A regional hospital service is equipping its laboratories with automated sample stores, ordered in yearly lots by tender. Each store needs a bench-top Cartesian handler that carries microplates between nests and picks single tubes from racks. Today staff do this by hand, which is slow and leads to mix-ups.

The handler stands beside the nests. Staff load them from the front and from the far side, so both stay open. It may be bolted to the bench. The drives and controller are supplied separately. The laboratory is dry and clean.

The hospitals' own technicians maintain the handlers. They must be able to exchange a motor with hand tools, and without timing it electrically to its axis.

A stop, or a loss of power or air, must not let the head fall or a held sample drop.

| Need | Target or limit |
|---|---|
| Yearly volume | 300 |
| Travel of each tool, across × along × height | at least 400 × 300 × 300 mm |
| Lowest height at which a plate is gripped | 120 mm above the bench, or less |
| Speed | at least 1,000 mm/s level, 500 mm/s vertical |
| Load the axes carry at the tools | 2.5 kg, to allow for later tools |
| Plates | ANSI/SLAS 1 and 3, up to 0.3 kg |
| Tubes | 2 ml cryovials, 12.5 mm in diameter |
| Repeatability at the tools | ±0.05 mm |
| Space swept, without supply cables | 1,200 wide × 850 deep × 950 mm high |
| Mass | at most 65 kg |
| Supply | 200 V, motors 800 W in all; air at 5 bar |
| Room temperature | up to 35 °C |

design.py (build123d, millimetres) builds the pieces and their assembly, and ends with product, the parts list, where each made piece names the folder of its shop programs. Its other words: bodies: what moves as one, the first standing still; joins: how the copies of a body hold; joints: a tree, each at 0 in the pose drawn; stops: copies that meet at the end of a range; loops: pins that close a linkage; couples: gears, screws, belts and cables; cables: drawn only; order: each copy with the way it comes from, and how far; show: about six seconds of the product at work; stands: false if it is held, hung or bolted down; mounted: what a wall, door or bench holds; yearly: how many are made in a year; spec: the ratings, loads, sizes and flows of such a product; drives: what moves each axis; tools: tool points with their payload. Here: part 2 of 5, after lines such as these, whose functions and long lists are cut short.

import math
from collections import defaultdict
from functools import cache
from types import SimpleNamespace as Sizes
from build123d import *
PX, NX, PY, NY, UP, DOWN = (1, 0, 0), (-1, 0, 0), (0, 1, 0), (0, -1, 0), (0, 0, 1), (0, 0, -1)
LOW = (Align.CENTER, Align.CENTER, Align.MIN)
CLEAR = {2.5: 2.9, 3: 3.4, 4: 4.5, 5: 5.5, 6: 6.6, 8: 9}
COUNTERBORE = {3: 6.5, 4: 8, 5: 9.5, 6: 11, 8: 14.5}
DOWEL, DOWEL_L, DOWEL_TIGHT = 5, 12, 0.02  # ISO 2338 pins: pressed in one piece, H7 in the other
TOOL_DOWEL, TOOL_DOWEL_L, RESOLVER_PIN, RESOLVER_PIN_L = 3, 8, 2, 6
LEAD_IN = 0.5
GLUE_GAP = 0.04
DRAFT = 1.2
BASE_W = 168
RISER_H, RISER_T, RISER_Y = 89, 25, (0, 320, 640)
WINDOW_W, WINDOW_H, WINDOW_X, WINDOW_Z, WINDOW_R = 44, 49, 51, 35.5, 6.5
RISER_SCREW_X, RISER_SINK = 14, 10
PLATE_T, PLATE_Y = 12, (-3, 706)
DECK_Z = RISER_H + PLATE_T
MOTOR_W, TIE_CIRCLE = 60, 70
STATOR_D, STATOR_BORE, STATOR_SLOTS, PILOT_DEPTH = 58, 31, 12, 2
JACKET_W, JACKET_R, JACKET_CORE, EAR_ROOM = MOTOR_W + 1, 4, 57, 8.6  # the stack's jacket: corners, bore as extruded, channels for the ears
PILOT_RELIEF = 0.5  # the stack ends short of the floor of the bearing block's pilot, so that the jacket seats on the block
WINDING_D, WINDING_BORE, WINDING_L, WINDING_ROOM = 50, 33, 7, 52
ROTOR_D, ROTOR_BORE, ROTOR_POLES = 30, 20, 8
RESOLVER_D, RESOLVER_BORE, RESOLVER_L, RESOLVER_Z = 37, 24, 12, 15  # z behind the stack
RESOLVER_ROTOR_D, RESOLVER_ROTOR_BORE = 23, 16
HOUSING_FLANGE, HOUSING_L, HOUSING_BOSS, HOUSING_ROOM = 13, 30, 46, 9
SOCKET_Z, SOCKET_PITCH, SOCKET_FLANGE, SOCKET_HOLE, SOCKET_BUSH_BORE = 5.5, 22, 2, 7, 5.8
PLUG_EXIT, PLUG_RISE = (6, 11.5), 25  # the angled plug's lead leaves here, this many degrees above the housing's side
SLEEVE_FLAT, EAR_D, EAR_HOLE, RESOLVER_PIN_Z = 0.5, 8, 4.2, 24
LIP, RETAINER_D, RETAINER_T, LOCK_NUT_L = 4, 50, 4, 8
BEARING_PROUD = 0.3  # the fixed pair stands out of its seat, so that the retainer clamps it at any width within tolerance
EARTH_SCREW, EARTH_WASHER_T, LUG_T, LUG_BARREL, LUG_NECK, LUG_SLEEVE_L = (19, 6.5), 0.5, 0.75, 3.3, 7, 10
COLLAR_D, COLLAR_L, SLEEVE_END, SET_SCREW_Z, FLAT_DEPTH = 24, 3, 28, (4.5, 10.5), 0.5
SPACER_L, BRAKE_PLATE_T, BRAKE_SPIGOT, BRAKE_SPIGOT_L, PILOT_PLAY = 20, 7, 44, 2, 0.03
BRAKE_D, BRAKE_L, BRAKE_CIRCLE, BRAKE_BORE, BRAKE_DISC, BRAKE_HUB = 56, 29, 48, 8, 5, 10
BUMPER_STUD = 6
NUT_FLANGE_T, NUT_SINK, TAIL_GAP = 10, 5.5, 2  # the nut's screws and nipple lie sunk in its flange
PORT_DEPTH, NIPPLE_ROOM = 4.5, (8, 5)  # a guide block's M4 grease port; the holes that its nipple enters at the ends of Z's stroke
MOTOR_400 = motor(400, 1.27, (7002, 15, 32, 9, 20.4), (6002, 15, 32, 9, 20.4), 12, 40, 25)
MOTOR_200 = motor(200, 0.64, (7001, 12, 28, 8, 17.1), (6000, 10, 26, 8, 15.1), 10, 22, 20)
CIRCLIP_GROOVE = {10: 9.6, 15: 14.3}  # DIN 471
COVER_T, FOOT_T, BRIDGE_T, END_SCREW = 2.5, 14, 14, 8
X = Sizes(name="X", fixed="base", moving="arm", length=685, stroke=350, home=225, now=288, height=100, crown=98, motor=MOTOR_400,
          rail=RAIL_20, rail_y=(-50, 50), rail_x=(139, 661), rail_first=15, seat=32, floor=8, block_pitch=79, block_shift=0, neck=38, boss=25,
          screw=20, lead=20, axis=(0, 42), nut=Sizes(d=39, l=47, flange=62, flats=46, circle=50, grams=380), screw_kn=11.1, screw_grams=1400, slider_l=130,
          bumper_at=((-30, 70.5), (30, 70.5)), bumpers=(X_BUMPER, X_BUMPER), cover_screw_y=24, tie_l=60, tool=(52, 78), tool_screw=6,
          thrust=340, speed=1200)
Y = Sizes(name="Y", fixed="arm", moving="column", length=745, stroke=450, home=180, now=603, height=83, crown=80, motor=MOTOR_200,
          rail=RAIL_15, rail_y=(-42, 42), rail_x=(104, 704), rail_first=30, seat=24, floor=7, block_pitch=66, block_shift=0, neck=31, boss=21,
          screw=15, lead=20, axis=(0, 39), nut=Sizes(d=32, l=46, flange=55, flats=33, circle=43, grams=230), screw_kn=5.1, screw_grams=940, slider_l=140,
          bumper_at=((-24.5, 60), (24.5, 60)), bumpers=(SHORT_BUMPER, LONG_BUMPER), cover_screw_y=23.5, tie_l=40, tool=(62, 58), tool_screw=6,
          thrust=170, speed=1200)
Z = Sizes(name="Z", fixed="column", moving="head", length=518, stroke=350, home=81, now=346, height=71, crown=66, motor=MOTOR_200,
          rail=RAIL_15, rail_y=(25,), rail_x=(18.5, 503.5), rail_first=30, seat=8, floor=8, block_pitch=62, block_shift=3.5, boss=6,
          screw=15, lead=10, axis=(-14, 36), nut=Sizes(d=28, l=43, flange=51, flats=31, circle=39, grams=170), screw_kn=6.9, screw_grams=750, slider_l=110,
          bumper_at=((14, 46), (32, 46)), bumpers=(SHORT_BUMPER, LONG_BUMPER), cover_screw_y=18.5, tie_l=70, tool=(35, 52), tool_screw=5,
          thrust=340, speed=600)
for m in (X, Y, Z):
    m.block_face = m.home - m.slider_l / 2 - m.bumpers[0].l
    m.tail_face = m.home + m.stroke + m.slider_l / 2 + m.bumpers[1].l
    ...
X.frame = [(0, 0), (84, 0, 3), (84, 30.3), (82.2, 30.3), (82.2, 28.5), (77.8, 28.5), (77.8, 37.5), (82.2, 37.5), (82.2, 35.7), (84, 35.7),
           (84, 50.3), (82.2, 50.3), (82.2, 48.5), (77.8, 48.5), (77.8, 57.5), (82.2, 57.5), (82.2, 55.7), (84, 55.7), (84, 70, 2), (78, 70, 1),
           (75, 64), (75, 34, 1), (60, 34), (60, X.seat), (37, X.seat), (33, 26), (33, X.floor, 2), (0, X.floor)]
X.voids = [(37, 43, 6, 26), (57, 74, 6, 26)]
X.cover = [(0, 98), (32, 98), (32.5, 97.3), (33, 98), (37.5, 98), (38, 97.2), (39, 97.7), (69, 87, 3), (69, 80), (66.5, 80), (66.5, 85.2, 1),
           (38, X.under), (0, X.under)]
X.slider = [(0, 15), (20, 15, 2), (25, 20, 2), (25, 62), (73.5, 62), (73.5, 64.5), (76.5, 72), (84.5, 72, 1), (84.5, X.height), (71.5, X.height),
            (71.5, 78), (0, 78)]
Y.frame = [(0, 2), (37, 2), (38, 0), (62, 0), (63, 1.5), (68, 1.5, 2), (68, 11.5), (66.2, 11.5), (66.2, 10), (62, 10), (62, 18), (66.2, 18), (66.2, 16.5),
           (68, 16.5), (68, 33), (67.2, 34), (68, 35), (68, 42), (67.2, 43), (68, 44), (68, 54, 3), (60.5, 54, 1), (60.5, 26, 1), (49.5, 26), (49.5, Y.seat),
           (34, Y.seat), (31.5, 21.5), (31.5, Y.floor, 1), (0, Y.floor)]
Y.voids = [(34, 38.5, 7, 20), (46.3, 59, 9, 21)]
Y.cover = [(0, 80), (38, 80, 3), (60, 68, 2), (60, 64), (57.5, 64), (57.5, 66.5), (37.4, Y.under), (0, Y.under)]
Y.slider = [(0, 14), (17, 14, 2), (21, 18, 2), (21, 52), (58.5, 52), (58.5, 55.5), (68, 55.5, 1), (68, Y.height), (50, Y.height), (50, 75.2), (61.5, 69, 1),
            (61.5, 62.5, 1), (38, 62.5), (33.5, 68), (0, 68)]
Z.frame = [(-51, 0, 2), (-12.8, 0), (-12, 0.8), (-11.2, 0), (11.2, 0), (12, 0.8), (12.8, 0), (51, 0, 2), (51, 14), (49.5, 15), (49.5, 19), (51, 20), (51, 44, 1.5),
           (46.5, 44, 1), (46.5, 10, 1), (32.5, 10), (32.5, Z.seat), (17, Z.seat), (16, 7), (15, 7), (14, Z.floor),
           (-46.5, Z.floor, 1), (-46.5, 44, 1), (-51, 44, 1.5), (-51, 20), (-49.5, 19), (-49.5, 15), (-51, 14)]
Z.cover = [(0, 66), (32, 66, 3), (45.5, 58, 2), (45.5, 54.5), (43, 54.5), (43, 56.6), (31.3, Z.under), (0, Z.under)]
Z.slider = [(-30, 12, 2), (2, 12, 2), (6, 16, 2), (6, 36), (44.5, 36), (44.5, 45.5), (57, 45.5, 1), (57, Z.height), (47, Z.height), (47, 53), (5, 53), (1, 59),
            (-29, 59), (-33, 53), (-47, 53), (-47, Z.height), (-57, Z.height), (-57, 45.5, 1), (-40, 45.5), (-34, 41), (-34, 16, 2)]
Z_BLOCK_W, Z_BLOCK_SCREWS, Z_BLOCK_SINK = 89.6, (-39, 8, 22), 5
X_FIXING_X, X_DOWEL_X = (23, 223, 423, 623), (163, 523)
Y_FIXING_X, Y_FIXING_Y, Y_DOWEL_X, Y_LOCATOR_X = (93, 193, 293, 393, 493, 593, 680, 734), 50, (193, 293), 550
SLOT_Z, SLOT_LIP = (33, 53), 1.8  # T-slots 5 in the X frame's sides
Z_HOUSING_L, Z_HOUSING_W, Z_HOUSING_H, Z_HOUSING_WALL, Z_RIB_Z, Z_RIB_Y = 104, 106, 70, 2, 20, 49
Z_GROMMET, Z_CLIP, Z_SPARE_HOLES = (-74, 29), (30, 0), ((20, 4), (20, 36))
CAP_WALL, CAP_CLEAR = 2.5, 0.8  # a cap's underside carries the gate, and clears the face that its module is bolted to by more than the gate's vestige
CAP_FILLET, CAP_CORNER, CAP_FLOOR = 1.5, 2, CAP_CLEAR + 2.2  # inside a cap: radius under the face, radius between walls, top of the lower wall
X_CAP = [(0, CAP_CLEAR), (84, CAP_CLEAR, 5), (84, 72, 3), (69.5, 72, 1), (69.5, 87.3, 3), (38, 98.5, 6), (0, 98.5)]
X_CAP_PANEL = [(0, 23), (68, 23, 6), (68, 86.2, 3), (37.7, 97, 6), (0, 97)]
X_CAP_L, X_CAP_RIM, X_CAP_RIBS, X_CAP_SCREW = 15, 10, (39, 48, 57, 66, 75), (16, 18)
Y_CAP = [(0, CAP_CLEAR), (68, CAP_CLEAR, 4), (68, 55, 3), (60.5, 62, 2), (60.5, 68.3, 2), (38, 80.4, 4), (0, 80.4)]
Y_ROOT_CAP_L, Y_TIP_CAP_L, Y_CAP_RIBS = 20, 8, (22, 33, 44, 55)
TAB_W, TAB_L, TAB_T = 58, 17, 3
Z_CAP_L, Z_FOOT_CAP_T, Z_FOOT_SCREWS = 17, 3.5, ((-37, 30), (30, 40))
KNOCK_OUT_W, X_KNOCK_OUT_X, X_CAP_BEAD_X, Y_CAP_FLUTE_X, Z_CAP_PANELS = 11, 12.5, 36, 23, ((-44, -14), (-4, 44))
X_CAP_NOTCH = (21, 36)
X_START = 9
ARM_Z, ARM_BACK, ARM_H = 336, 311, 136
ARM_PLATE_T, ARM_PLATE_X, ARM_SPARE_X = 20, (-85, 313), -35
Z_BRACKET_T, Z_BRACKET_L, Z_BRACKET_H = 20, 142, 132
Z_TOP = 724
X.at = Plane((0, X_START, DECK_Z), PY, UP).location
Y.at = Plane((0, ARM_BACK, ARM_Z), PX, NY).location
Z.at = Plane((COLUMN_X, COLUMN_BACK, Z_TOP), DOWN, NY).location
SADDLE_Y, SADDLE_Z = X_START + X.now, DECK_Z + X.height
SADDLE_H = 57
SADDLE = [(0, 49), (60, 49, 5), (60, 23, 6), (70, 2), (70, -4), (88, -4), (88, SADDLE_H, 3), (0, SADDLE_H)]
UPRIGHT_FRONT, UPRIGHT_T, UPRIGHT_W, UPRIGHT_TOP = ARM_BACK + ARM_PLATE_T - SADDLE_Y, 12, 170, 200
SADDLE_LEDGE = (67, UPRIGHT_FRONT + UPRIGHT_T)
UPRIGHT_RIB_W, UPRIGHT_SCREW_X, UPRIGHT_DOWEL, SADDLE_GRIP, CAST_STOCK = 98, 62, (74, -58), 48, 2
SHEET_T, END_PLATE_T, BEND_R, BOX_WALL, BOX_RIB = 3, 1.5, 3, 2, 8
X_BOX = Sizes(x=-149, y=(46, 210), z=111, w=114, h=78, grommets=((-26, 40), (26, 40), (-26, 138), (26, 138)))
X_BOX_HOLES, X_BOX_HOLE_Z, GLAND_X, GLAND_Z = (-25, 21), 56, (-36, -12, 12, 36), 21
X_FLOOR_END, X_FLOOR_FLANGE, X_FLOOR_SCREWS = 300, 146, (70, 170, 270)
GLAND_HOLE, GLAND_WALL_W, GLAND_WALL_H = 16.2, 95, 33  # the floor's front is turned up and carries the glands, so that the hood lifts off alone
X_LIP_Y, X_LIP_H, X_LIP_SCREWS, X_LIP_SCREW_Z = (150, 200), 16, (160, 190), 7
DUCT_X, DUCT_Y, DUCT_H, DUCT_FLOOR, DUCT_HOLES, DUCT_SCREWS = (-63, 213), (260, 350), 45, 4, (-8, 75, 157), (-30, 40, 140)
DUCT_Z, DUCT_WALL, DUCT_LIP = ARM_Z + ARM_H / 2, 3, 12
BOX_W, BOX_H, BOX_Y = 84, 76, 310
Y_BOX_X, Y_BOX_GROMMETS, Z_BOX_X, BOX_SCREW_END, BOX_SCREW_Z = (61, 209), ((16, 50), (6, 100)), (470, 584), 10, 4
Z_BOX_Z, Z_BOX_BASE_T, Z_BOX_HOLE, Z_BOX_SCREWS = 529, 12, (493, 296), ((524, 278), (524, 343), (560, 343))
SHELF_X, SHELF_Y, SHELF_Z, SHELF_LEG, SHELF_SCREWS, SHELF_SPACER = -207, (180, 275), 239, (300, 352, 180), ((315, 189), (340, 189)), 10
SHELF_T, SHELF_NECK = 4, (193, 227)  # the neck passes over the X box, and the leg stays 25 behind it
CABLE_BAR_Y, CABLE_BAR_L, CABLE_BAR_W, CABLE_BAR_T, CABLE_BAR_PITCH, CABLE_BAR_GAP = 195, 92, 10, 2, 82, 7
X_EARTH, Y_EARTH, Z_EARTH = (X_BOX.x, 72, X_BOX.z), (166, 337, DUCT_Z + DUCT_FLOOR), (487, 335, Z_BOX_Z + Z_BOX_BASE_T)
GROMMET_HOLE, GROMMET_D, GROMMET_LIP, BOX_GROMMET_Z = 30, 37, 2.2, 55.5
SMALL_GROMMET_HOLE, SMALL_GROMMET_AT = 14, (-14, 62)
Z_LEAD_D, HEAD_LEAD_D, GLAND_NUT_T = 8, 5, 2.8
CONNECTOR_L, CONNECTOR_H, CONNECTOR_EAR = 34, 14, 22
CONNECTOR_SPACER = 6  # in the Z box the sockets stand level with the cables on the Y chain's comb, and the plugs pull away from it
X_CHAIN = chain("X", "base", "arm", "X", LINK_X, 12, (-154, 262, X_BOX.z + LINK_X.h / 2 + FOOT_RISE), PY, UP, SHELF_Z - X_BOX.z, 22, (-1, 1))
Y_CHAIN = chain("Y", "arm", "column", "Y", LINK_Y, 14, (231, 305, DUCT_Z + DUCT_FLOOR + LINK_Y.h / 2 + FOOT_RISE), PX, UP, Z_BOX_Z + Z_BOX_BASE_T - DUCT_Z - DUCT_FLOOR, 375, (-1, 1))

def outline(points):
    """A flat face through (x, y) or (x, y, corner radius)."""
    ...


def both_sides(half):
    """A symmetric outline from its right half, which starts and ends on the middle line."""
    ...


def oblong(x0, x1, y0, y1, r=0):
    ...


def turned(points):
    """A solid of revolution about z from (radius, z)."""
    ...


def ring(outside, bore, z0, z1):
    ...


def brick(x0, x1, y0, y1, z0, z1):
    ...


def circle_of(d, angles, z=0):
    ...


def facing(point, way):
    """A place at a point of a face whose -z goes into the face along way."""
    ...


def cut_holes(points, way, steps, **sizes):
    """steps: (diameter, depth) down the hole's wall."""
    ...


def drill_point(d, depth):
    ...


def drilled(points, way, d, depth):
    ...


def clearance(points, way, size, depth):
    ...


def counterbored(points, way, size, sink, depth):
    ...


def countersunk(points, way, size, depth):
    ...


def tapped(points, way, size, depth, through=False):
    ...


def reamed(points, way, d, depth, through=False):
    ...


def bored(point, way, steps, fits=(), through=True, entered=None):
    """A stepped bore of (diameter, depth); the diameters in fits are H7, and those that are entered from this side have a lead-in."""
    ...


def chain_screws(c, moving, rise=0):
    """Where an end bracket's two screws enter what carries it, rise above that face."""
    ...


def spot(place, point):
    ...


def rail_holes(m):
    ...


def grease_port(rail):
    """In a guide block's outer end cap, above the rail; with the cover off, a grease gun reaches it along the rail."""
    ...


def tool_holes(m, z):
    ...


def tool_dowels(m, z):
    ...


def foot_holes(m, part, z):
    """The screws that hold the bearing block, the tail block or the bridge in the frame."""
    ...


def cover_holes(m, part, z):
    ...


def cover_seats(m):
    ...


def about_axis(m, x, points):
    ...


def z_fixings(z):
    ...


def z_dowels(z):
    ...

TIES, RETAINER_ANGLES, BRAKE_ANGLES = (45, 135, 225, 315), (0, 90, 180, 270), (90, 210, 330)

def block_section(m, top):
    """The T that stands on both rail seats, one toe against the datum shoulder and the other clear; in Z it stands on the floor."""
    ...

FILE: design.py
def fix_block(m, part):
    if m is Z:
        tapped(foot_holes(m, part, m.floor), UP, 5, 10.5)
    else:
        clearance(foot_holes(m, part, m.seat + FOOT_T), DOWN, 5, FOOT_T)
    if part in cover_seats(m):
        tapped(cover_holes(m, part, m.under), DOWN, 3 if m is X else 4, 7 if m is Z else 9)
    if m is X and part != "block":
        end, way = (0, PX) if part == "bridge" else (m.length, NX)
        tapped([(end, i * X_CAP_SCREW[0], X_CAP_SCREW[1]) for i in (-1, 1)], way, 4, 9)


def nipple_room(x, way):
    """In Z's end blocks, so that a guide block's nipple takes nothing from the buffers' travel."""
    d, depth = NIPPLE_ROOM
    cut_holes([(x, Z.rail_y[0], Z.seat + Z.rail.port)], way, [(d, 0), *drill_point(d, depth)], kind="drill", d=d, depth=depth, through=False, beyond=0)


def bearing_block(m):
    motor, start = m.motor, m.block_face - m.block_l
    seat = motor.bearing[2] + 0.01
    with BuildPart() as block:
        if m is Z:
            extrude(Plane.YZ * block_section(m, m.under), m.block_face, PX)
            extrude(Plane.YZ * oblong(-Z_BLOCK_W / 2, Z_BLOCK_W / 2, Z_HOUSING_WALL + 0.2, Z_HOUSING_H - Z_HOUSING_WALL - 0.2, 3), -start, NX)
            tapped([(start / 2, -Z_BLOCK_W / 2, Z_RIB_Z)], PY, 3, 12, through=True)
            tapped([(start / 2, Z_BLOCK_W / 2, Z_RIB_Z)], NY, 3, 10)
            nipple_room(m.block_face, NX)
        else:
            extrude(Plane.YZ.offset(start) * block_section(m, m.block_top), m.block_l, PX)
        room = motor.face - motor.seat + BEARING_PROUD
        bored((start, *m.axis), PX, [(STATOR_D + 0.02, PILOT_DEPTH + PILOT_RELIEF), (WINDING_ROOM, room), (seat, motor.face), (motor.bearing[2] - 4, m.block_l)], fits=(STATOR_D + 0.02, seat))
        tapped(about_axis(m, start + room, circle_of(motor.retainer_circle, RETAINER_ANGLES)), PX, 3, 7)
        tapped(about_axis(m, start, circle_of(TIE_CIRCLE, TIES)), PX, 4, {"X": 10.5, "Y": 8.5, "Z": 11.5}[m.name])
        tapped([(m.block_face, *p) for p in m.bumper_at], NX, 4, BUMPER_STUD + 1.5)
        fix_block(m, "block")
    return block.part


def make_x_bearing_block():
    return bearing_block(X)


def make_y_bearing_block():
    return bearing_block(Y)


def make_z_bearing_block():
    return bearing_block(Z)


def tail_block(m):
    seat = m.motor.tail[2] + 0.02  # the outer ring floats
    with BuildPart() as block:
        extrude(Plane.YZ.offset(m.tail_face) * block_section(m, m.under), m.length - m.tail_face, PX)
        bored((m.length, *m.axis), NX, [(seat, m.length - m.tail_face)], fits=(seat,))
        tapped([(m.tail_face, *p) for p in m.bumper_at], PX, 4, BUMPER_STUD + 1.5)
        fix_block(m, "tail")
        if m is Z:
            tapped([(m.length, y, z) for y, z in Z_FOOT_SCREWS], NX, 3, 6)
            nipple_room(m.tail_face, PX)
    return block.part


def make_x_tail_block():
    return tail_block(X)


def make_y_tail_block():
    return tail_block(Y)


def make_z_tail_block():
    return tail_block(Z)


def bridge(m):
    with BuildPart() as block:
        extrude(Plane.YZ * block_section(m, m.under), BRIDGE_T, PX)
        bored((0, m.axis[0], m.axis[1] + 4), PX, [(36, BRIDGE_T)])
        fix_block(m, "bridge")
    return block.part


def make_x_bridge():
    return bridge(X)


def make_y_bridge():
    return bridge(Y)


# ======== The motors' own pieces
def retainer_profile(motor):
    r, bore = RETAINER_D / 2, motor.bearing[2] / 2 - 2
    return [(bore, 0), (r - LEAD_IN, 0), (r, LEAD_IN), (r, RETAINER_T - LEAD_IN), (r - LEAD_IN, RETAINER_T), (bore, RETAINER_T)]


def retainer(motor):
    with BuildPart() as part:
        revolve(Plane.XZ * outline(retainer_profile(motor)), Axis.Z)
        countersunk(circle_of(motor.retainer_circle, RETAINER_ANGLES, RETAINER_T), DOWN, 3, RETAINER_T)
    return part.part


def make_retainer_400():
    return retainer(MOTOR_400)


def make_retainer_200():
    return retainer(MOTOR_200)


def sleeve_profile(motor):
    """The outside, from the resolver's end to the collar; z = 0 is where the magnets start."""
    end, step = motor.stack + SLEEVE_END, motor.stack + RESOLVER_Z
    small, large = (RESOLVER_ROTOR_BORE - GLUE_GAP) / 2, (ROTOR_BORE - GLUE_GAP) / 2
    return [(small - LEAD_IN, end), (small, end - LEAD_IN), (small, step), (large - LEAD_IN, step), (large, step - LEAD_IN), (large, 0), (COLLAR_D / 2, 0), (COLLAR_D / 2, -COLLAR_L)]


def sleeve_flats(motor):
    """Under the magnets and under the resolver's rotor: distance from the axis, from z, to z."""
    step = motor.stack + RESOLVER_Z
    return [((seat - GLUE_GAP) / 2 - SLEEVE_FLAT, *span) for seat, span in ((ROTOR_BORE, (0, step)), (RESOLVER_ROTOR_BORE, (step, motor.stack + SLEEVE_END)))]


def sleeve(motor):
    bore = motor.shaft / 2
    with BuildPart() as part:
        revolve(Plane.XZ * outline([*sleeve_profile(motor), (bore + LEAD_IN, -COLLAR_L), (bore, LEAD_IN - COLLAR_L), (bore, motor.stack + SLEEVE_END)]), Axis.Z)
        add([brick(-COLLAR_D, COLLAR_D, -COLLAR_D, -y, z0, z1) for y, z0, z1 in sleeve_flats(motor)], mode=Mode.SUBTRACT)
        tapped([(0, ROTOR_BORE / 2, motor.stack + z) for z in SET_SCREW_Z], NY, 4, ROTOR_BORE / 2 - bore + 0.6, through=True)
    return part.part


def make_rotor_sleeve_400():
    return sleeve(MOTOR_400)


def make_rotor_sleeve_200():
    return sleeve(MOTOR_200)


def jacket_section():
    with BuildSketch() as section:
        RectangleRounded(JACKET_W, JACKET_W, JACKET_R)
        Circle(JACKET_CORE / 2, mode=Mode.SUBTRACT)
        for angle in TIES[:2]:
            SlotCenterToCenter(TIE_CIRCLE, EAR_ROOM, angle, mode=Mode.SUBTRACT)
        fillet([corner for corner in section.vertices() if Vector(corner).length < STATOR_D / 2], 1)
    return section.face()


def jacket_length(motor):
    return motor.stack - 2 * PILOT_DEPTH


def jacket(motor):
    """Takes the heat from the edge of each lamination to the bearing block; x = 0 lies on the resolver housing."""
    seat, section = STATOR_D + GLUE_GAP, jacket_section()
    with BuildPart() as part:
        extrude(Plane.YZ * section, jacket_length(motor), PX)
        bored((0, 0, 0), PX, [(seat, jacket_length(motor))], fits=(seat,))
    return part.part


def make_stator_jacket_400():
    return jacket(MOTOR_400)


def make_stator_jacket_200():
    return jacket(MOTOR_200)


def make_resolver_housing():
    """z = 0 is the stack's rear face."""
    seat = RESOLVER_D + GLUE_GAP
    with BuildPart() as housing:
        with BuildSketch(Plane.XY.offset(-PILOT_DEPTH)):
            RectangleRounded(MOTOR_W + 1, MOTOR_W + 1, 4)
        extrude(amount=PILOT_DEPTH + HOUSING_FLANGE)
        Cylinder(HOUSING_BOSS / 2, HOUSING_L, align=LOW)
        steps = [(STATOR_D + 0.02, 0), (WINDING_ROOM, HOUSING_ROOM), (seat, RESOLVER_Z + RESOLVER_L), (30, HOUSING_L)]
        bored((0, 0, -PILOT_DEPTH), UP, [(d, z + PILOT_DEPTH) for d, z in steps], fits=(STATOR_D + 0.02, seat))
        clearance(circle_of(TIE_CIRCLE, TIES, -PILOT_DEPTH), UP, 4, PILOT_DEPTH + HOUSING_FLANGE)
        drilled([(-MOTOR_W / 2 - 0.5, 0, SOCKET_Z)], PX, SOCKET_HOLE, 5)
        tapped([(-MOTOR_W / 2 - 0.5, y, SOCKET_Z) for y in (-SOCKET_PITCH / 2, SOCKET_PITCH / 2)], PX, 3, 8, through=True)
        tapped([(-MOTOR_W / 2 - 0.5, *EARTH_SCREW)], PX, 4, 6.5)
        reamed([(0, HOUSING_BOSS / 2, RESOLVER_PIN_Z)], NY, RESOLVER_PIN - DOWEL_TIGHT, 5, through=True)
    return housing.part


def make_brake_spacer():
    """Centres and squares the brake plate on the resolver housing's boss; both seats are bored in one set-up."""
    seats = (HOUSING_BOSS + PILOT_PLAY, BRAKE_SPIGOT + PILOT_PLAY)
    with BuildPart() as spacer:
        with BuildSketch():
            RectangleRounded(MOTOR_W, MOTOR_W, 3)
        extrude(amount=SPACER_L)
        bored((0, 0, 0), UP, [(seats[0], HOUSING_L - HOUSING_FLANGE + 0.5), (seats[1], SPACER_L)], fits=seats, entered=seats[:1])
        chamfer(spacer.faces().sort_by(Axis.Z)[-1].inner_wires()[0].edges(), 0.3)
        clearance(circle_of(TIE_CIRCLE, TIES), UP, 4, SPACER_L)
    return spacer.part


def make_brake_plate():
    """Its top is the brake's counter face: ground, and left dry."""
    with BuildPart() as plate:
        with BuildSketch():
            RectangleRounded(MOTOR_W, MOTOR_W, 3)
        extrude(amount=BRAKE_PLATE_T)
        with BuildSketch():
            Circle(BRAKE_SPIGOT / 2)
        extrude(amount=-BRAKE_SPIGOT_L)
        chamfer(plate.edges().sort_by(Axis.Z)[0], 0.3)
        drilled([(0, 0, -BRAKE_SPIGOT_L)], UP, 16, BRAKE_SPIGOT_L + BRAKE_PLATE_T)
        clearance(circle_of(TIE_CIRCLE, TIES), UP, 4, BRAKE_PLATE_T)
        tapped(circle_of(BRAKE_CIRCLE, BRAKE_ANGLES, BRAKE_PLATE_T), DOWN, 3, BRAKE_PLATE_T, through=True)
    return plate.part


# ======== The modules: bought units
def rail_section(rail, play=0):
    w, waist, h = rail.w / 2 + play, rail.waist / 2 + play, rail.h
    return Plane.YZ * outline(both_sides([(0, -play), (w, -play), (w, 0.45 * h), (waist, 0.58 * h), (waist, 0.68 * h), (w, 0.8 * h), (w, 0.95 * h + play),
                                          (w - 0.05 * h, h + play), (0, h + play)]))


def make_rail(m):
    with BuildPart() as rail:
        extrude(Pos(m.rail_x[0], 0, 0) * rail_section(m.rail), m.rail_x[1] - m.rail_x[0], PX)
        with Locations(*[(x, 0, m.rail.h) for x in rail_holes(m)]):
            CounterBoreHole(m.rail.hole / 2, m.rail.head / 2, m.rail.sink)
    return rail.part


def make_guide_block(rail):
    w = rail.block_w / 2
    with BuildPart() as block:
        add(brick(-rail.steel_l / 2, rail.steel_l / 2, -w, w, rail.gap, rail.top))
        add(brick(-rail.block_l / 2, rail.block_l / 2, 0.5 - w, w - 0.5, rail.gap, rail.top - 1.2))  # ball returns and wipers
        extrude(rail_section(rail, 0.15), rail.block_l / 2, PX, both=True, mode=Mode.SUBTRACT)
        with Locations((0, 0, rail.top - rail.deep)):
            with GridLocations(*rail.holes, 2, 2):
                Cylinder(rail.screw / 2, rail.deep, align=LOW, mode=Mode.SUBTRACT)
        add(facing(grease_port(rail), NX) * ring(4, 0, -PORT_DEPTH, 0), mode=Mode.SUBTRACT)
    return block.part


def thread_length(m):
    return m.tail_face + TAIL_GAP - m.shoulder


def brake_z(motor):
    return motor.end + HOUSING_FLANGE + SPACER_L + BRAKE_PLATE_T


def make_ball_screw(m):
    motor, r, end = m.motor, m.screw / 2, -thread_length(m)
    tail, groove, clip = motor.tail[1] / 2, CIRCLIP_GROOVE[motor.tail[1]] / 2, end - motor.tail[3]
    journal, shaft, top = motor.bearing[1] / 2, motor.shaft / 2 - 0.005, motor.end + SLEEVE_END
    tip = [(shaft, top), (BRAKE_BORE / 2, top), (BRAKE_BORE / 2, brake_z(motor) + BRAKE_HUB + 2), (0, brake_z(motor) + BRAKE_HUB + 2)] if m is Z else [(shaft, top - 0.5), (shaft - 0.5, top), (0, top)]
    with BuildPart() as screw:
        add(turned([(0, clip - m.stub), (tail - 0.5, clip - m.stub), (tail, clip - m.stub + 0.5), (tail, clip - 1.1), (groove, clip - 1.1), (groove, clip), (tail, clip), (tail, end),
                    (r - 0.5, end), (r, end + 0.5), (r, -0.5), (r - 0.5, 0), (journal, 0), (journal, motor.start - COLLAR_L), (shaft, motor.start - COLLAR_L), *tip]))
        add(brick(-r, r, motor.shaft / 2 - FLAT_DEPTH, r, motor.end, motor.end + RESOLVER_Z), mode=Mode.SUBTRACT)  # flat for the set screws
        if m is Z:
            add(brick(-1, 1, BRAKE_BORE / 2 - 1.2, r, brake_z(motor) + 1, brake_z(motor) + 9), mode=Mode.SUBTRACT)  # DIN 6885 keyway
    return screw.part


def make_key():
    with BuildPart() as key:
        with BuildSketch():
            SlotOverall(8, 2)
        extrude(amount=2)
    return key.part


def make_ball_nut(m):
    """The flange's seat lies on z = 0, the body above it."""
    with BuildPart() as nut:
        with BuildSketch():
            Circle(m.nut.flange / 2)
            Rectangle(m.nut.flats, m.nut.flange, mode=Mode.INTERSECT)
            with Locations(*circle_of(m.nut.circle, (60, 120, 240, 300))):
                Circle(CLEAR[5] / 2, mode=Mode.SUBTRACT)
        extrude(amount=-NUT_FLANGE_T)
        Cylinder(m.nut.d / 2, m.nut.l - NUT_FLANGE_T, align=LOW)
        chamfer(nut.edges().sort_by(Axis.Z)[-1], 0.8)
        Hole(m.screw / 2)
        with Locations(*circle_of(m.nut.circle, (60, 120, 240, 300), -NUT_FLANGE_T)):
            Cylinder(COUNTERBORE[5] / 2, NUT_SINK, align=LOW, mode=Mode.SUBTRACT)
        with Locations((0, m.nut.circle / 2, -NUT_FLANGE_T)):  # grease port
            Cylinder(4.5, NUT_SINK, align=LOW, mode=Mode.SUBTRACT)
            Cylinder(2, NUT_FLANGE_T - 0.4, align=LOW, mode=Mode.SUBTRACT)
    return nut.part

def make_lock_nut(motor):
    bore, r, nose = motor.bearing[1] / 2, motor.nut_d / 2, motor.bearing[4] / 2 - 0.3
    with BuildPart() as nut:
        add(turned([(bore, 0), (nose, 0), (nose, 1), (r, 1), (r, LOCK_NUT_L), (bore, LOCK_NUT_L)]))
        with PolarLocations(r, 4):
            Box(3, 3, 3 * LOCK_NUT_L, mode=Mode.SUBTRACT)
    return nut.part


def stator_slots(length):
    slot = outline([(17, -1.9), (24.5, -3.8), (24.5, 3.8), (17, 1.9)])
    return [Rot(0, 0, 360 * k / STATOR_SLOTS) * Solid.extrude(slot, (0, 0, length)) for k in range(STATOR_SLOTS)]


def make_stator(motor):
    with BuildPart() as stack:
        add(ring(STATOR_D, STATOR_BORE, 0, motor.stack))
        with BuildSketch(Plane.XY.offset(PILOT_DEPTH + 0.5)):
            with PolarLocations(TIE_CIRCLE / 2, len(TIES), TIES[0]):
                Circle(EAR_D / 2)
                Rectangle(EAR_D, EAR_D, align=(Align.MAX, Align.CENTER))
                Circle(EAR_HOLE / 2, mode=Mode.SUBTRACT)
        extrude(amount=motor.stack - 2 * PILOT_DEPTH - 1)
        add(stator_slots(motor.stack), mode=Mode.SUBTRACT)
    return stack.part


def make_windings(motor):
    inner, outer = WINDING_BORE / 2, WINDING_D / 2
    with BuildPart() as copper:
        add(stator_slots(motor.stack))
        for z0, z1 in ((0, -WINDING_L), (motor.stack, motor.stack + WINDING_L)):
            add(turned([(inner, z0), (outer, z0), (outer, z1, 3), (inner, z1, 3)]))
    return copper.part


def rotor_ring(outside, bore, length):
    """Its bore has a flat toward -y."""
    with BuildPart() as rotor:
        with BuildSketch():
            Circle(outside / 2)
            Circle(bore / 2, mode=Mode.SUBTRACT)
            with Locations((0, SLEEVE_FLAT - bore / 2)):
                Rectangle(bore / 2, 1, align=(Align.CENTER, Align.MAX))
        extrude(amount=length)
    return rotor.part


def make_magnets(motor):
    with BuildPart() as rotor:
        add(rotor_ring(ROTOR_D, ROTOR_BORE, motor.stack))
        with PolarLocations(ROTOR_D / 2, ROTOR_POLES):
            Box(4, 1, motor.stack, align=LOW, mode=Mode.SUBTRACT)
    return rotor.part


def make_resolver_rotor():
    return rotor_ring(RESOLVER_ROTOR_D, RESOLVER_ROTOR_BORE, RESOLVER_L)


def make_resolver_stator():
    half = (RESOLVER_PIN + GLUE_GAP) / 2
    with BuildPart() as stator:
        add(ring(RESOLVER_D, RESOLVER_BORE, 0, RESOLVER_L))
        add(ring(RESOLVER_D - 5, RESOLVER_BORE + 2, -3, 0))
        add(brick(-half, half, HOUSING_BOSS / 2 - RESOLVER_PIN_L - 0.3, RESOLVER_D, RESOLVER_PIN_Z - RESOLVER_Z - 2, RESOLVER_L), mode=Mode.SUBTRACT)  # the notch marks its zero
    return stator.part


def make_motor_socket(m):
    """Keyed socket for the motor's and the resolver's leads, with its angled plug; the hollow foot takes the contacts' tails and the leads' slack, and its bush lines the housing's hole."""
    (x, z), rise = PLUG_EXIT, math.radians(PLUG_RISE)
    nose = [(x + i * 4.6 * math.sin(rise), z - i * 4.6 * math.cos(rise)) for i in (1, -1)]
    with BuildPart() as socket:
        extrude(oblong(-SOCKET_PITCH / 2 - 3.2, SOCKET_PITCH / 2 + 3.2, -6, 6, 2), SOCKET_FLANGE)
        extrude(Rot(0, 0, m.plug_turn) * (Plane.XZ * outline([(-7.5, 0), (7.5, 0), *nose, (-7.5, 11, 1)])), 6, both=True)
        add(ring(SOCKET_HOLE - 0.1, 0, (WINDING_ROOM - MOTOR_W - 1) / 2, 0))
        add([brick(-5, 5, -5, 5, 1, 7), ring(SOCKET_BUSH_BORE, 0, -10, 1)], mode=Mode.SUBTRACT)
        with Locations((-SOCKET_PITCH / 2, 0), (SOCKET_PITCH / 2, 0)):
            Cylinder(CLEAR[3] / 2, 2 * SOCKET_FLANGE, mode=Mode.SUBTRACT)
    return socket.part


def make_brake_body():
    with BuildPart() as body:
        add([ring(BRAKE_D, 15, BRAKE_DISC + 3.15, BRAKE_L), ring(BRAKE_D - 1, 15, BRAKE_DISC, BRAKE_DISC + 3)])  # coil body and armature
        with Locations(*circle_of(BRAKE_CIRCLE, BRAKE_ANGLES)):
            Cylinder(2.75, BRAKE_DISC + 4, align=LOW)
            Cylinder(1.6, BRAKE_L, align=LOW, mode=Mode.SUBTRACT)
    return body.part


def make_brake_disc():
    with BuildPart() as disc:
        add([ring(40.5, BRAKE_BORE, 0.05, BRAKE_DISC - 0.05), ring(14, BRAKE_BORE, 0.05, BRAKE_HUB)])
        add(brick(-1, 1, 0, BRAKE_BORE / 2 + 1, 0, BRAKE_HUB), mode=Mode.SUBTRACT)
    return disc.part


def make_bumper(size):
    with BuildPart() as bumper:
        add(turned([(0, -BUMPER_STUD), (2, -BUMPER_STUD), (2, 0), (size.d / 2, 0), (size.d / 2, size.l, 1.5), (0, size.l)]))
    return bumper.part


# ======== Z motor housing and the end caps
def z_housing_outline():
    return oblong(-Z_HOUSING_W / 2, Z_HOUSING_W / 2, 0, Z_HOUSING_H, 6)


def z_housing_section():
    w, rib, low, high = Z_HOUSING_W / 2 - Z_HOUSING_WALL, Z_BLOCK_W / 2 + 0.2, Z_HOUSING_WALL, Z_HOUSING_H - Z_HOUSING_WALL
    inside = [(0, low), (w, low, 4), (w, Z_RIB_Z - 4, 1), (rib, Z_RIB_Z - 4, 1), (rib, Z_RIB_Z + 4, 1), (w, Z_RIB_Z + 4, 1), (w, high, 4), (0, high)]
    return Face(z_housing_outline().outer_wire(), [outline(both_sides(inside)).outer_wire()])


def make_z_motor_housing():
    x = (Z.block_face - Z.block_l) / 2
    with BuildPart() as housing:
        extrude(Plane.YZ * z_housing_section(), Z_HOUSING_L, NX)
        for side, way in ((-1, PY), (1, NY)):
            clearance([(x, side * Z_HOUSING_W / 2, Z_RIB_Z)], way, 3, (Z_HOUSING_W - Z_BLOCK_W) / 2)
        tapped([(-Z_HOUSING_L, y, Z_RIB_Z) for y in (-Z_RIB_Y, Z_RIB_Y)], PX, 3, 9)
        bored((*Z_GROMMET, 0), UP, [(GROMMET_HOLE, Z_HOUSING_WALL)])
    return housing.part


def drafted(face, z0, z1, angle=DRAFT):
    """A prism that narrows from z0 toward z1."""
    return Solid.extrude_taper(Pos(0, 0, z0) * face, (0, 0, z1 - z0), angle)


def cap_room(half, depth, bosses=()):
    """The hollow of a cap from the right half of its rim, rounded where its walls meet the bosses and the face."""
    with BuildPart() as room:
        add(drafted(outline(both_sides(half)), 0, depth))
        if bosses:
            add(bosses, mode=Mode.SUBTRACT)
            fillet([edge for edge in room.edges(Select.NEW) if edge.bounding_box().size.Z > 1], CAP_CORNER)
        fillet(room.faces().sort_by(Axis.Z)[-1].edges(), CAP_FILLET)
    return room.part


def crown(half, edge, rise, height):
    """What lies beyond a face that is arched across x."""
    arch = Edge.make_three_point_arc((-half, 0, edge), (0, 0, edge + rise), (half, 0, edge))
    rim = Wire.make_polygon([(half, 0, edge), (half, 0, edge + rise + 5), (-half, 0, edge + rise + 5), (-half, 0, edge)], close=False)
    return Solid.extrude(Face(Wire([arch, *rim.edges()])).moved(Pos(0, -5, 0)), (0, height + 10, 0))


def rib_grooves(rows, floor, half):
    """Level V-grooves: in an arched face they run out to both sides."""
    return [Solid.extrude(Plane.YZ.offset(-half) * outline([(y, floor), (y + 6, floor + 4), (y - 2, floor + 4)]), (2 * half, 0, 0)) for y in rows]


def slot_shape(x0, x1, y0, y1):
    return oblong(x0, x1, y0, y1, min(x1 - x0, y1 - y0) / 2 - 0.5)


def x_cap_pockets(grow=0):
    return [slot_shape(i * X_CAP_SCREW[0] - 6.3 - grow, i * X_CAP_SCREW[0] + 6.3 + grow, -12, 30 + grow) for i in (-1, 1)]


def x_cap_skin():
    """A cap lies with its rim on z = 0; y is the module's height."""
    with BuildPart() as skin:
        add(drafted(outline(both_sides(X_CAP)), 0, X_CAP_RIM))
        add(drafted(outline(both_sides(X_CAP_PANEL)), X_CAP_RIM, X_CAP_L + 1, 8))
        add([drafted(oblong(i * X_CAP_BEAD_X - 1.2, i * X_CAP_BEAD_X + 1.2, X.crown - 2, X.crown + 1.3, 0.8), 0, X_CAP_RIM) for i in (-1, 1)])
        add([knock_out(i * X_KNOCK_OUT_X, X.crown - 0.3, X_CAP_L, 2.5) for i in (-1, 1)], mode=Mode.SUBTRACT)
        add([drafted(oblong(*sorted(i * x for x in X_CAP_NOTCH), -2, CAP_CLEAR + 0.9), X_CAP_L, CAP_WALL) for i in (-1, 1)], mode=Mode.SUBTRACT)
        add(crown(69, X_CAP_L - 2, 2, X.height), mode=Mode.SUBTRACT)
        add(rib_grooves(X_CAP_RIBS, X_CAP_L - 1.7, 69), mode=Mode.SUBTRACT)
        add([drafted(pocket, X_CAP_L + 1, CAP_WALL) for pocket in x_cap_pockets()], mode=Mode.SUBTRACT)
        add([drafted(oblong(i * 84 - 4, i * 84 + 4, z - 3, z + 3), X_CAP_L, CAP_WALL) for i in (-1, 1) for z in SLOT_Z], mode=Mode.SUBTRACT)
    return skin.part


def make_x_cap():
    r = CAP_CORNER
    round_slots = [(x, z + dz, radius) for z in SLOT_Z for x, dz, radius in ((81.5, -5.2, r), (78, -5.2, 1), (78, 5.2, 1), (81.5, 5.2, r))]
    rim = [(0, CAP_FLOOR), (81.5, CAP_FLOOR, 2.5), *round_slots, (81.5, 69.5, r), (67, 69.5, r), (67, 85.5, r), (37.5, 96, r), (0, 96)]
    panel = [(0, 25.5), (65.5, 25.5, 3.5), (65.5, 84.4, r), (37.3, 94.5, 3.5), (0, 94.5)]
    bosses = [drafted(pocket, X_CAP_L, -1) for pocket in x_cap_pockets(CAP_WALL)]
    rooms = [cap_room(rim, X_CAP_RIM - CAP_WALL, bosses), cap_room(panel, X_CAP_L - 4, bosses)]
    with BuildPart() as cap:
        add(x_cap_skin())
        add(rooms, mode=Mode.SUBTRACT)
        with Locations(*[(i * X_CAP_SCREW[0], X_CAP_SCREW[1]) for i in (-1, 1)]):
            Cylinder(CLEAR[4] / 2, CAP_WALL, align=LOW, mode=Mode.SUBTRACT)
    return cap.part


def knock_out(x, y, z0, z1):
    """A tongue on the wall at y, round at z1 and open toward z0, 2 thick."""
    r, lean = KNOCK_OUT_W / 2, math.tan(math.radians(DRAFT))
    face = outline([(x - r, z0), (x + r, z0), (x + r - 0.4, z1, r - 0.6), (x - r + 0.4, z1, r - 0.6)])
    return Solid.extrude(Plane((0, y, 0), PX, (0, -1, -lean)) * face, (0, 2, 0))


def y_cap_skin(length):
    top = Y.crown + TAB_T
    with BuildPart() as skin:
        add(drafted(outline(both_sides(Y_CAP)), 0, length + 1))
        add(drafted(oblong(-TAB_W / 2, TAB_W / 2, Y.crown - 2, top), 0, length - 2.5))
        add(crown(69, length - 2, 2, top), mode=Mode.SUBTRACT)
        add(rib_grooves(Y_CAP_RIBS, length - 1.7, 69), mode=Mode.SUBTRACT)
        add(drafted(oblong(-16, 16, -8, 11, 6), length + 1, length - 1.3, 10), mode=Mode.SUBTRACT)
        add(drafted(oblong(-TAB_W / 2, TAB_W / 2, Y.crown, top), 0, -TAB_L, 0.6))
        fillet(skin.edges().filter_by(Axis.Y, tolerance=2).group_by(Axis.Z)[0], 4)
        if length > Y_TIP_CAP_L:
            add([knock_out(x, top - 0.9, length, 3) for x in (-10, 10)], mode=Mode.SUBTRACT)
            add([drafted(oblong(i * Y_CAP_FLUTE_X - 1.5, i * Y_CAP_FLUTE_X + 1.5, top - 1.3, top + 2), length, 3) for i in (-1, 1)], mode=Mode.SUBTRACT)
    return skin.part


def y_cap_moulding(length):
    r, tab = CAP_CORNER, TAB_W / 2 - CAP_WALL
    rim = [(0, CAP_FLOOR), (65.5, CAP_FLOOR, r), (65.5, 54, r), (58, 61, r), (58, 66.8, r), (37.4, 77.9, r), (tab + 1, 77.9, r), (tab - 2, Y.crown - 0.2, r), (0, Y.crown - 0.2)]
    room = cap_room(rim, length - 4)
    with BuildPart() as cap:
        add(y_cap_skin(length))
        add(room, mode=Mode.SUBTRACT)
    return cap.part


def y_cap(length):
    with BuildPart() as cap:
        add(y_cap_moulding(length))
        clearance([(x, Y.crown + TAB_T, -END_SCREW) for x in (-Y.cover_screw_y, Y.cover_screw_y)], NY, 4, TAB_T)
    return cap.part


def make_y_root_cap():
    return y_cap(Y_ROOT_CAP_L)


def make_y_tip_cap():
    return y_cap(Y_TIP_CAP_L)


def z_cap_pockets():
    return [slot_shape(*sorted((i * (Z_RIB_Y - 4), i * 70)), Z_RIB_Z - 4, Z_RIB_Z + 4) for i in (-1, 1)]


def z_cap_skin():
    with BuildPart() as skin:
        add(drafted(z_housing_outline(), 0, Z_CAP_L + 1))
        add(crown(Z_HOUSING_W / 2 + 1, Z_CAP_L - 2.5, 2.5, Z_HOUSING_H), mode=Mode.SUBTRACT)
        add(rib_grooves((33, 43, 53), Z_CAP_L - 1.5, Z_HOUSING_W / 2), mode=Mode.SUBTRACT)
        add([drafted(pocket, Z_CAP_L + 1, CAP_WALL) for pocket in z_cap_pockets()], mode=Mode.SUBTRACT)
        add([drafted(oblong(*span, -2, 1.2, 1), Z_CAP_L + 1, 3) for span in Z_CAP_PANELS], mode=Mode.SUBTRACT)
        add([knock_out(x, Z_HOUSING_H - 1.1, 0, 13) & brick(-60, 60, 0, 80, 0, Z_CAP_L) for x in (-20, -37)])
    return skin.part


def make_z_top_cap():
    w, top, boss = Z_HOUSING_W / 2 - CAP_WALL, Z_HOUSING_H - CAP_WALL, 6.2
    round_pocket = [(w, Z_RIB_Z - boss, CAP_CORNER), (Z_RIB_Y - boss, Z_RIB_Z - boss, 5), (Z_RIB_Y - boss, Z_RIB_Z + boss, 5), (w, Z_RIB_Z + boss, CAP_CORNER)]
    room = cap_room([(0, CAP_WALL), (w, CAP_WALL, 3.5), *round_pocket, (w, top, 3.5), (0, top)], Z_CAP_L - 4)
    with BuildPart() as cap:
        add(z_cap_skin())
        add(room, mode=Mode.SUBTRACT)
        with Locations((-Z_RIB_Y, Z_RIB_Z), (Z_RIB_Y, Z_RIB_Z)):
            Cylinder(CLEAR[3] / 2, CAP_WALL, align=LOW, mode=Mode.SUBTRACT)
    return cap.part


def z_foot_cap_skin():
    return drafted(outline(both_sides([(0, 0), (51, 0, 2), (51, 44, 2), (45.5, 50, 2), (45.5, 58, 2), (32, Z.crown, 3), (0, Z.crown)])), 0, Z_FOOT_CAP_T)


def make_z_foot_cap():
    with BuildPart() as cap:
        add(z_foot_cap_skin())
        with Locations(*Z_FOOT_SCREWS):
            Cone(CLEAR[3] / 2 + 0.1, CLEAR[3] / 2, Z_FOOT_CAP_T, align=LOW, mode=Mode.SUBTRACT)
    return cap.part


# ======== Base, saddle and brackets
def riser_screws(z):
    return [(i * RISER_SCREW_X, y + RISER_T / 2, z) for y in RISER_Y for i in (-1, 1)]


def make_riser():
    with BuildPart() as riser:
        with BuildSketch(Plane.XZ):
            with Locations((0, RISER_H / 2)):
                RectangleRounded(BASE_W, RISER_H, 1)
            with Locations((-WINDOW_X, WINDOW_Z), (WINDOW_X, WINDOW_Z)):
                RectangleRounded(WINDOW_W, WINDOW_H, WINDOW_R, mode=Mode.SUBTRACT)
        extrude(amount=-RISER_T)
        counterbored(riser_screws(0)[:2], UP, 8, RISER_SINK, RISER_H)
        clearance([(x, RISER_T / 2, 0) for x in (-WINDOW_X, WINDOW_X)], UP, 8, WINDOW_Z - WINDOW_H / 2)  # for the bench bolts: M8 hexagon heads, which a spanner reaches through the window
    return riser.part


def make_base_plate():
    with BuildPart() as plate:
        extrude(oblong(-BASE_W / 2, BASE_W / 2, *PLATE_Y, 1), PLATE_T)
        tapped(riser_screws(PLATE_T), DOWN, 8, PLATE_T, through=True)
        clearance([(y, X_START + x, PLATE_T) for x in X_FIXING_X for y in X.rail_y], DOWN, 8, PLATE_T)
        reamed([(0, X_START + x, PLATE_T) for x in X_DOWEL_X], DOWN, DOWEL - DOWEL_TIGHT, DOWEL_L / 2 + 0.5)
    return plate.part


def upright_screws(y):
    return [(x, y, ARM_Z - SADDLE_Z + z) for x in (-UPRIGHT_SCREW_X, UPRIGHT_SCREW_X) for z in (-Y_FIXING_Y, Y_FIXING_Y)]


def upright_dowels(y):
    return [(i * UPRIGHT_DOWEL[0], y, ARM_Z - SADDLE_Z + UPRIGHT_DOWEL[1]) for i in (-1, 1)]


def saddle_screws(z):
    return [(-y, x, z) for x, y, _ in tool_holes(X, 0)]


def saddle_casting():
    """As it leaves the sand; the parting is the upright's back."""
    wall = UPRIGHT_FRONT + UPRIGHT_T
    parting, front, back = Plane.XZ.offset(-wall), X.slider_l / 2 + wall, wall - X.slider_l / 2
    feet, top = outline(both_sides(SADDLE)), UPRIGHT_TOP + CAST_STOCK
    with BuildPart() as rib:
        loft([Pos(0, 0, z) * outline(both_sides([(0, wall - 1), (w + 5, wall - 1), (w + 5, wall), (w, wall, 3), (w - 0.5, X.slider_l / 2, 2), (0, X.slider_l / 2)]))
              for w, z in ((UPRIGHT_RIB_W / 2, 53), (UPRIGHT_RIB_W / 2 - 3, top))], ruled=True)
        add(parting * drafted(oblong(-UPRIGHT_W / 2, UPRIGHT_W / 2, 50, top), 0, back), mode=Mode.INTERSECT)
    with BuildPart() as pocket:
        add(parting * drafted(oblong(-36, 36, 68, UPRIGHT_TOP - 12, 8), UPRIGHT_T + CAST_STOCK, 1, 5))
        fillet(pocket.faces().sort_by(Axis.Y)[-1].edges(), 3)
    with BuildPart() as casting:
        add([parting * drafted(feet, 0, front), parting * drafted(feet, 0, back)])
        add([parting * drafted(oblong(-UPRIGHT_W / 2, UPRIGHT_W / 2, 53, top, 3), 0, UPRIGHT_T + CAST_STOCK), rib.part])
        add(pocket.part, mode=Mode.SUBTRACT)
    return casting.part


def saddle_ledge(side):  # the seat of a rear screw is open to the back
    return oblong(*sorted((side * SADDLE_LEDGE[0], side * 110)), SADDLE_GRIP, 70, 5)


def make_saddle():
    with BuildPart() as saddle:
        add(saddle_casting())
        add([brick(-100, 100, -100, 100, -10, 0), brick(-100, 100, UPRIGHT_FRONT - 5, UPRIGHT_FRONT, 62, 210),
             brick(-100, 100, -100, 100, UPRIGHT_TOP, 210)], mode=Mode.SUBTRACT)
        for side in (-1, 1):
            extrude(Plane.XZ.offset(-SADDLE_LEDGE[1]) * saddle_ledge(side), X.slider_l, PY, mode=Mode.SUBTRACT)
        clearance(saddle_screws(0), UP, 6, SADDLE_H)
        add([Pos(p) * ring(COUNTERBORE[6], 0, SADDLE_GRIP, SADDLE_H) for p in saddle_screws(0) if p[1] < 0], mode=Mode.SUBTRACT)
        reamed([(-y, x, 0) for x, y, _ in tool_dowels(X, 0)], UP, DOWEL, DOWEL_L / 2 + 1)
        clearance(upright_screws(UPRIGHT_FRONT + UPRIGHT_T), NY, 8, UPRIGHT_T)
        reamed(upright_dowels(UPRIGHT_FRONT + UPRIGHT_T), NY, DOWEL, UPRIGHT_T, through=True)
    return saddle.part


def arm_screws(y):
    return [(x, y, z) for x in Y_FIXING_X[:3] for z in (-Y_FIXING_Y, Y_FIXING_Y)]


def on_arm_plate(points):
    return [(x, y, z + SADDLE_Z - ARM_Z) for x, y, z in points]


def make_arm_plate():
    """Its front lies on y = 0, the Y module's middle on z = 0."""
    x0, x1, h = *ARM_PLATE_X, ARM_H / 2
    with BuildPart() as plate:
        extrude(Plane.XZ * outline([(x0, -h, 1), (x1 - 5, -h), (x1, 5 - h), (x1, h - 5), (x1 - 5, h), (x0, h, 1)]), ARM_PLATE_T, PY)
        counterbored(arm_screws(ARM_PLATE_T), NY, 6, 6.5, ARM_PLATE_T)
        tapped(on_arm_plate(upright_screws(ARM_PLATE_T)) + [(ARM_SPARE_X, ARM_PLATE_T, z) for z in (-Y_FIXING_Y, Y_FIXING_Y)], NY, 8, ARM_PLATE_T, through=True)
        reamed(on_arm_plate(upright_dowels(ARM_PLATE_T)) + [(x, ARM_PLATE_T, 0) for x in Y_DOWEL_X], NY, DOWEL - DOWEL_TIGHT, ARM_PLATE_T, through=True)
        tapped([(x, ARM_PLATE_T / 2, h) for x in DUCT_SCREWS], DOWN, 4, 9)
    return plate.part


def on_z_bracket(points):
    return [(y, Z_TOP - ARM_Z - x, z) for x, y, z in points]


def make_z_bracket():
    """On the Y slider's top, in the Y module's directions."""
    with BuildPart() as plate:
        with BuildSketch():
            RectangleRounded(Z_BRACKET_L, Z_BRACKET_H, 2)
        extrude(amount=Z_BRACKET_T)
        counterbored(tool_holes(Y, Z_BRACKET_T), DOWN, 6, 9, Z_BRACKET_T)
        counterbored(on_z_bracket(z_fixings(0)), UP, 5, 7, Z_BRACKET_T)
        reamed(tool_dowels(Y, 0), UP, DOWEL, Z_BRACKET_T, through=True)
        reamed(on_z_bracket(z_dowels(0)), UP, DOWEL - DOWEL_TIGHT, Z_BRACKET_T, through=True)
    return plate.part


# ======== Junction boxes, duct and chain brackets. These are drawn where they stand, but for the boxes' covers and end plates.
def box_section(w, h, feet):
    """An open hood with a screw rib in each upper corner and, with feet, in each lower one."""
    a, b, c = w / 2, w / 2 - BOX_WALL, w / 2 - BOX_RIB
    foot = [(c, 0), (c, BOX_RIB + 2, 1), (b, BOX_RIB + 2, 1)] if feet else [(b, 0)]
    grooves = [] if feet else [(a, 45), (a - 0.6, 44), (a, 43), (a, 26), (a - 0.6, 25), (a, 24)]
    return outline(both_sides([(0, h), (a, h, 3), *grooves, (a, 0, BEND_R * feet), *foot, (b, h - BOX_RIB, 1), (c, h - BOX_RIB, 1), (c, h - BOX_WALL, 1), (0, h - BOX_WALL)]))


def box_ribs(w, h, feet=False):
    return [(i * (w - BOX_RIB) / 2, z) for i in (-1, 1) for z in (h - BOX_RIB / 2, BOX_RIB / 2 + 1)[:1 + feet]]


def box_cover(w, h, length, grommets, feet=False):
    """Along x; grommets: (across, along)."""
    with BuildPart() as hood:
        extrude(Plane.YZ * box_section(w, h, feet), length, PX)
        tapped([(0, y, z) for y, z in box_ribs(w, h, feet)], PX, 3, 8)
        tapped([(length, y, z) for y, z in box_ribs(w, h)], NX, 3, 8)
        for y, x in grommets:
            bored((x, y, h), DOWN, [(GROMMET_HOLE, BOX_WALL)])
        if feet:
            tapped([(y - X_BOX.y[0], w / 2, X_LIP_SCREW_Z) for y in X_LIP_SCREWS], NY, 3, BOX_RIB, through=True)
        else:
            clearance([(x, w / 2, BOX_SCREW_Z) for x in (BOX_SCREW_END, length - BOX_SCREW_END)], NY, 3, BOX_WALL)
    return hood.part


def make_x_box_cover():
    return box_cover(X_BOX.w, X_BOX.h, X_BOX.y[1] - X_BOX.y[0], X_BOX.grommets, feet=True)


def make_y_box_cover():
    return box_cover(BOX_W, BOX_H, Y_BOX_X[1] - Y_BOX_X[0], Y_BOX_GROMMETS)


def make_z_box_cover():
    return box_cover(BOX_W, BOX_H, Z_BOX_X[1] - Z_BOX_X[0], ())


def end_plate(w, h, low, holes, feet=False):
    """Closes a box from low up; holes: (across, up, diameter)."""
    with BuildPart() as plate:
        with BuildSketch():
            add(oblong(-w / 2, w / 2, low, h, 3))
            for x, y, d in [*holes, *[(x, y, CLEAR[3]) for x, y in box_ribs(w, h, feet)]]:
                with Locations((x, y)):
                    Circle(d / 2, mode=Mode.SUBTRACT)
        extrude(amount=END_PLATE_T)
    return plate.part


def make_x_box_front():
    return end_plate(X_BOX.w, X_BOX.h, 0, [(x, X_BOX_HOLE_Z, GROMMET_HOLE) for x in X_BOX_HOLES] + [(x, GLAND_Z, GLAND_HOLE) for x in GLAND_X], feet=True)


def make_x_box_back():
    return end_plate(X_BOX.w, X_BOX.h, 39, [])


def make_box_end():
    return end_plate(BOX_W, BOX_H, 37, [(0, BOX_GROMMET_Z, GROMMET_HOLE)])


def make_box_chain_end():
    """A lead with its plugs on is laid in through the slot; the slit grommet goes round it afterwards."""
    x, y = SMALL_GROMMET_AT
    with BuildPart() as plate:
        add(end_plate(BOX_W, BOX_H, 50, [(x, y, SMALL_GROMMET_HOLE)]))
        add(brick(x - Z_LEAD_D / 2 - 0.25, x + Z_LEAD_D / 2 + 0.25, 0, y, 0, END_PLATE_T), mode=Mode.SUBTRACT)
    return plate.part


def make_box_blind_end():
    return end_plate(BOX_W, BOX_H, 0, [])


def bent(points, t, r):
    """The section of a bent strip from its middle line."""
    line = [Vector(*p) for p in points]
    ways = [(b - a).normalized() for a, b in zip(line, line[1:])]
    sides = []
    for side in (1, -1):
        left = [Vector(-w.Y, w.X) * side * t / 2 for w in ways]
        inner = [(line[k + 1] + left[k] + left[k + 1], r if ways[k].cross(ways[k + 1]).Z * side > 0 else r + t) for k in range(len(ways) - 1)]
        sides.append([(p.X, p.Y, radius) for p, radius in [(line[0] + left[0], 0), *inner, (line[-1] + left[-1], 0)]])
    return outline(sides[0] + sides[1][::-1])


X_CONNECTORS = [(X_BOX.x + x, 125, X_BOX.z) for x in GLAND_X]
Y_CONNECTORS = [(120, y, DUCT_Z + DUCT_FLOOR) for y in (330, 312)]
Z_CONNECTORS = [(534, y, Z_BOX_Z + Z_BOX_BASE_T + CONNECTOR_SPACER) for y in (325, 309)]


def connector_screws(places, along, rise=0):
    return [tuple(Vector(p) + Vector(along) * i * CONNECTOR_EAR + Vector(0, 0, rise)) for p in places for i in (-1, 1)]


def lip_screws(out=0):
    return [(X_BOX.x - X_BOX.w / 2 - out, y, X_BOX.z + X_LIP_SCREW_Z) for y in X_LIP_SCREWS]

def make_x_box_floor():
    x, y, z, side = -BASE_W / 2 - SHEET_T / 2, X_BOX.y[0] + SHEET_T / 2, X_BOX.z - SHEET_T / 2, X_BOX.x - X_BOX.w / 2
    front, lip = X_BOX.y[0] + SHEET_T + BEND_R, side - SHEET_T / 2
    with BuildPart() as floor:
        extrude(Plane.XZ.offset(-front) * bent([(side + BEND_R, z), (x, z), (x, X_FLOOR_FLANGE)], SHEET_T, BEND_R), X_FLOOR_END - front, PY)
        extrude(Plane.YZ.offset(X_BOX.x - GLAND_WALL_W / 2) * bent([(front + 5, z), (y, z), (y, X_BOX.z + GLAND_WALL_H)], SHEET_T, BEND_R), GLAND_WALL_W, PX)
        extrude(Plane.XZ.offset(-X_LIP_Y[0]) * bent([(side + 10, z), (lip, z), (lip, X_BOX.z + X_LIP_H)], SHEET_T, BEND_R), X_LIP_Y[1] - X_LIP_Y[0], PY)
        clearance([(-BASE_W / 2, y, DECK_Z + SLOT_Z[0]) for y in X_FLOOR_SCREWS], NX, 5, SHEET_T)
        clearance(lip_screws(SHEET_T), PX, 3, SHEET_T)
        drilled([(X_BOX.x + x, X_BOX.y[0], X_BOX.z + GLAND_Z) for x in GLAND_X], PY, GLAND_HOLE, SHEET_T)
        tapped(connector_screws(X_CONNECTORS, PY), DOWN, 3, SHEET_T, through=True)
        clearance(chain_screws(X_CHAIN, False) + [X_EARTH], DOWN, 4, SHEET_T)
        drilled([(X_BOX.x, 178, X_BOX.z)], DOWN, 22, SHEET_T)  # for the air tubes
    return floor.part


SHELF_FACE = -84.5 - SHELF_SPACER
CABLE_BAR_AT = Pos(X_CHAIN.at.position.X, CABLE_BAR_Y, SHELF_Z + CABLE_BAR_GAP)


def cable_bar_screws(z):
    return [(i * CABLE_BAR_PITCH / 2, 0, z) for i in (-1, 1)]


def make_cable_bar():
    """Holds the cables down on the shelf, where they leave the X chain."""
    with BuildPart() as bar:
        with BuildSketch():
            RectangleRounded(CABLE_BAR_L, CABLE_BAR_W, 2)
        extrude(amount=CABLE_BAR_T)
        clearance(cable_bar_screws(0), UP, 3, CABLE_BAR_T)
    return bar.part


def make_x_chain_bracket():
    x, z = SHELF_FACE - SHELF_T / 2, SHELF_Z - SHELF_T / 2
    (y0, y1, low), (under, over) = SHELF_LEG, SHELF_NECK
    with BuildPart() as bracket:
        extrude(Plane.XZ.offset(-SHELF_Y[0]) * bent([(SHELF_X, z), (x, z), (x, under)], SHELF_T, SHELF_T), SHELF_Y[1] - SHELF_Y[0], PY)
        extrude(Plane.YZ.offset(SHELF_FACE) * outline([(SHELF_Y[1], under), (y0, under, 2), (y0 + 5, low, 2), (y1, low, 3), (y1, 205, 3), (SHELF_Y[1], over)]), SHELF_T, NX)
        clearance([(SHELF_FACE, y, z) for y, z in SHELF_SCREWS], NX, 5, SHELF_T)
        clearance(chain_screws(X_CHAIN, True), DOWN, 4, SHELF_T)
        tapped([spot(CABLE_BAR_AT, p) for p in cable_bar_screws(-CABLE_BAR_GAP)], DOWN, 3, SHELF_T, through=True)
    return bracket.part


def duct_section():
    y0, y1, top, floor = *DUCT_Y, DUCT_Z + DUCT_H, DUCT_Z + DUCT_FLOOR
    return outline([(y0, DUCT_Z, 1), (y1, DUCT_Z, 1), (y1, DUCT_Z + DUCT_LIP, 1), (y1 - 8, DUCT_Z + DUCT_LIP, 1), (y1 - 8, floor, 1), (y0 + DUCT_WALL, floor, 1),
                    (y0 + DUCT_WALL, top, 1), (y0, top, 1)])


def box_screws(span, z, rise=0):
    return [(x, BOX_Y + BOX_W / 2 - BOX_WALL + rise, z + BOX_SCREW_Z) for x in (span[0] + BOX_SCREW_END, span[1] - BOX_SCREW_END)]


def make_duct():
    floor = DUCT_Z + DUCT_FLOOR
    with BuildPart() as duct:
        extrude(Plane.YZ.offset(DUCT_X[0]) * duct_section(), DUCT_X[1] - DUCT_X[0], PX)
        countersunk([(x, ARM_BACK + ARM_PLATE_T / 2, floor) for x in DUCT_SCREWS], DOWN, 4, DUCT_FLOOR)
        drilled(chain_screws(Y_CHAIN, False), DOWN, 4, DUCT_FLOOR)  # for self-clinching studs M4
        tapped(connector_screws(Y_CONNECTORS, PX), DOWN, 3, DUCT_FLOOR, through=True)
        clearance([Y_EARTH], DOWN, 4, DUCT_FLOOR)
        tapped(box_screws(Y_BOX_X, floor), NY, 3, 8, through=True)
        drilled([(x, DUCT_Y[0], DUCT_Z + 26) for x in DUCT_HOLES], PY, 5, DUCT_WALL)
    return duct.part
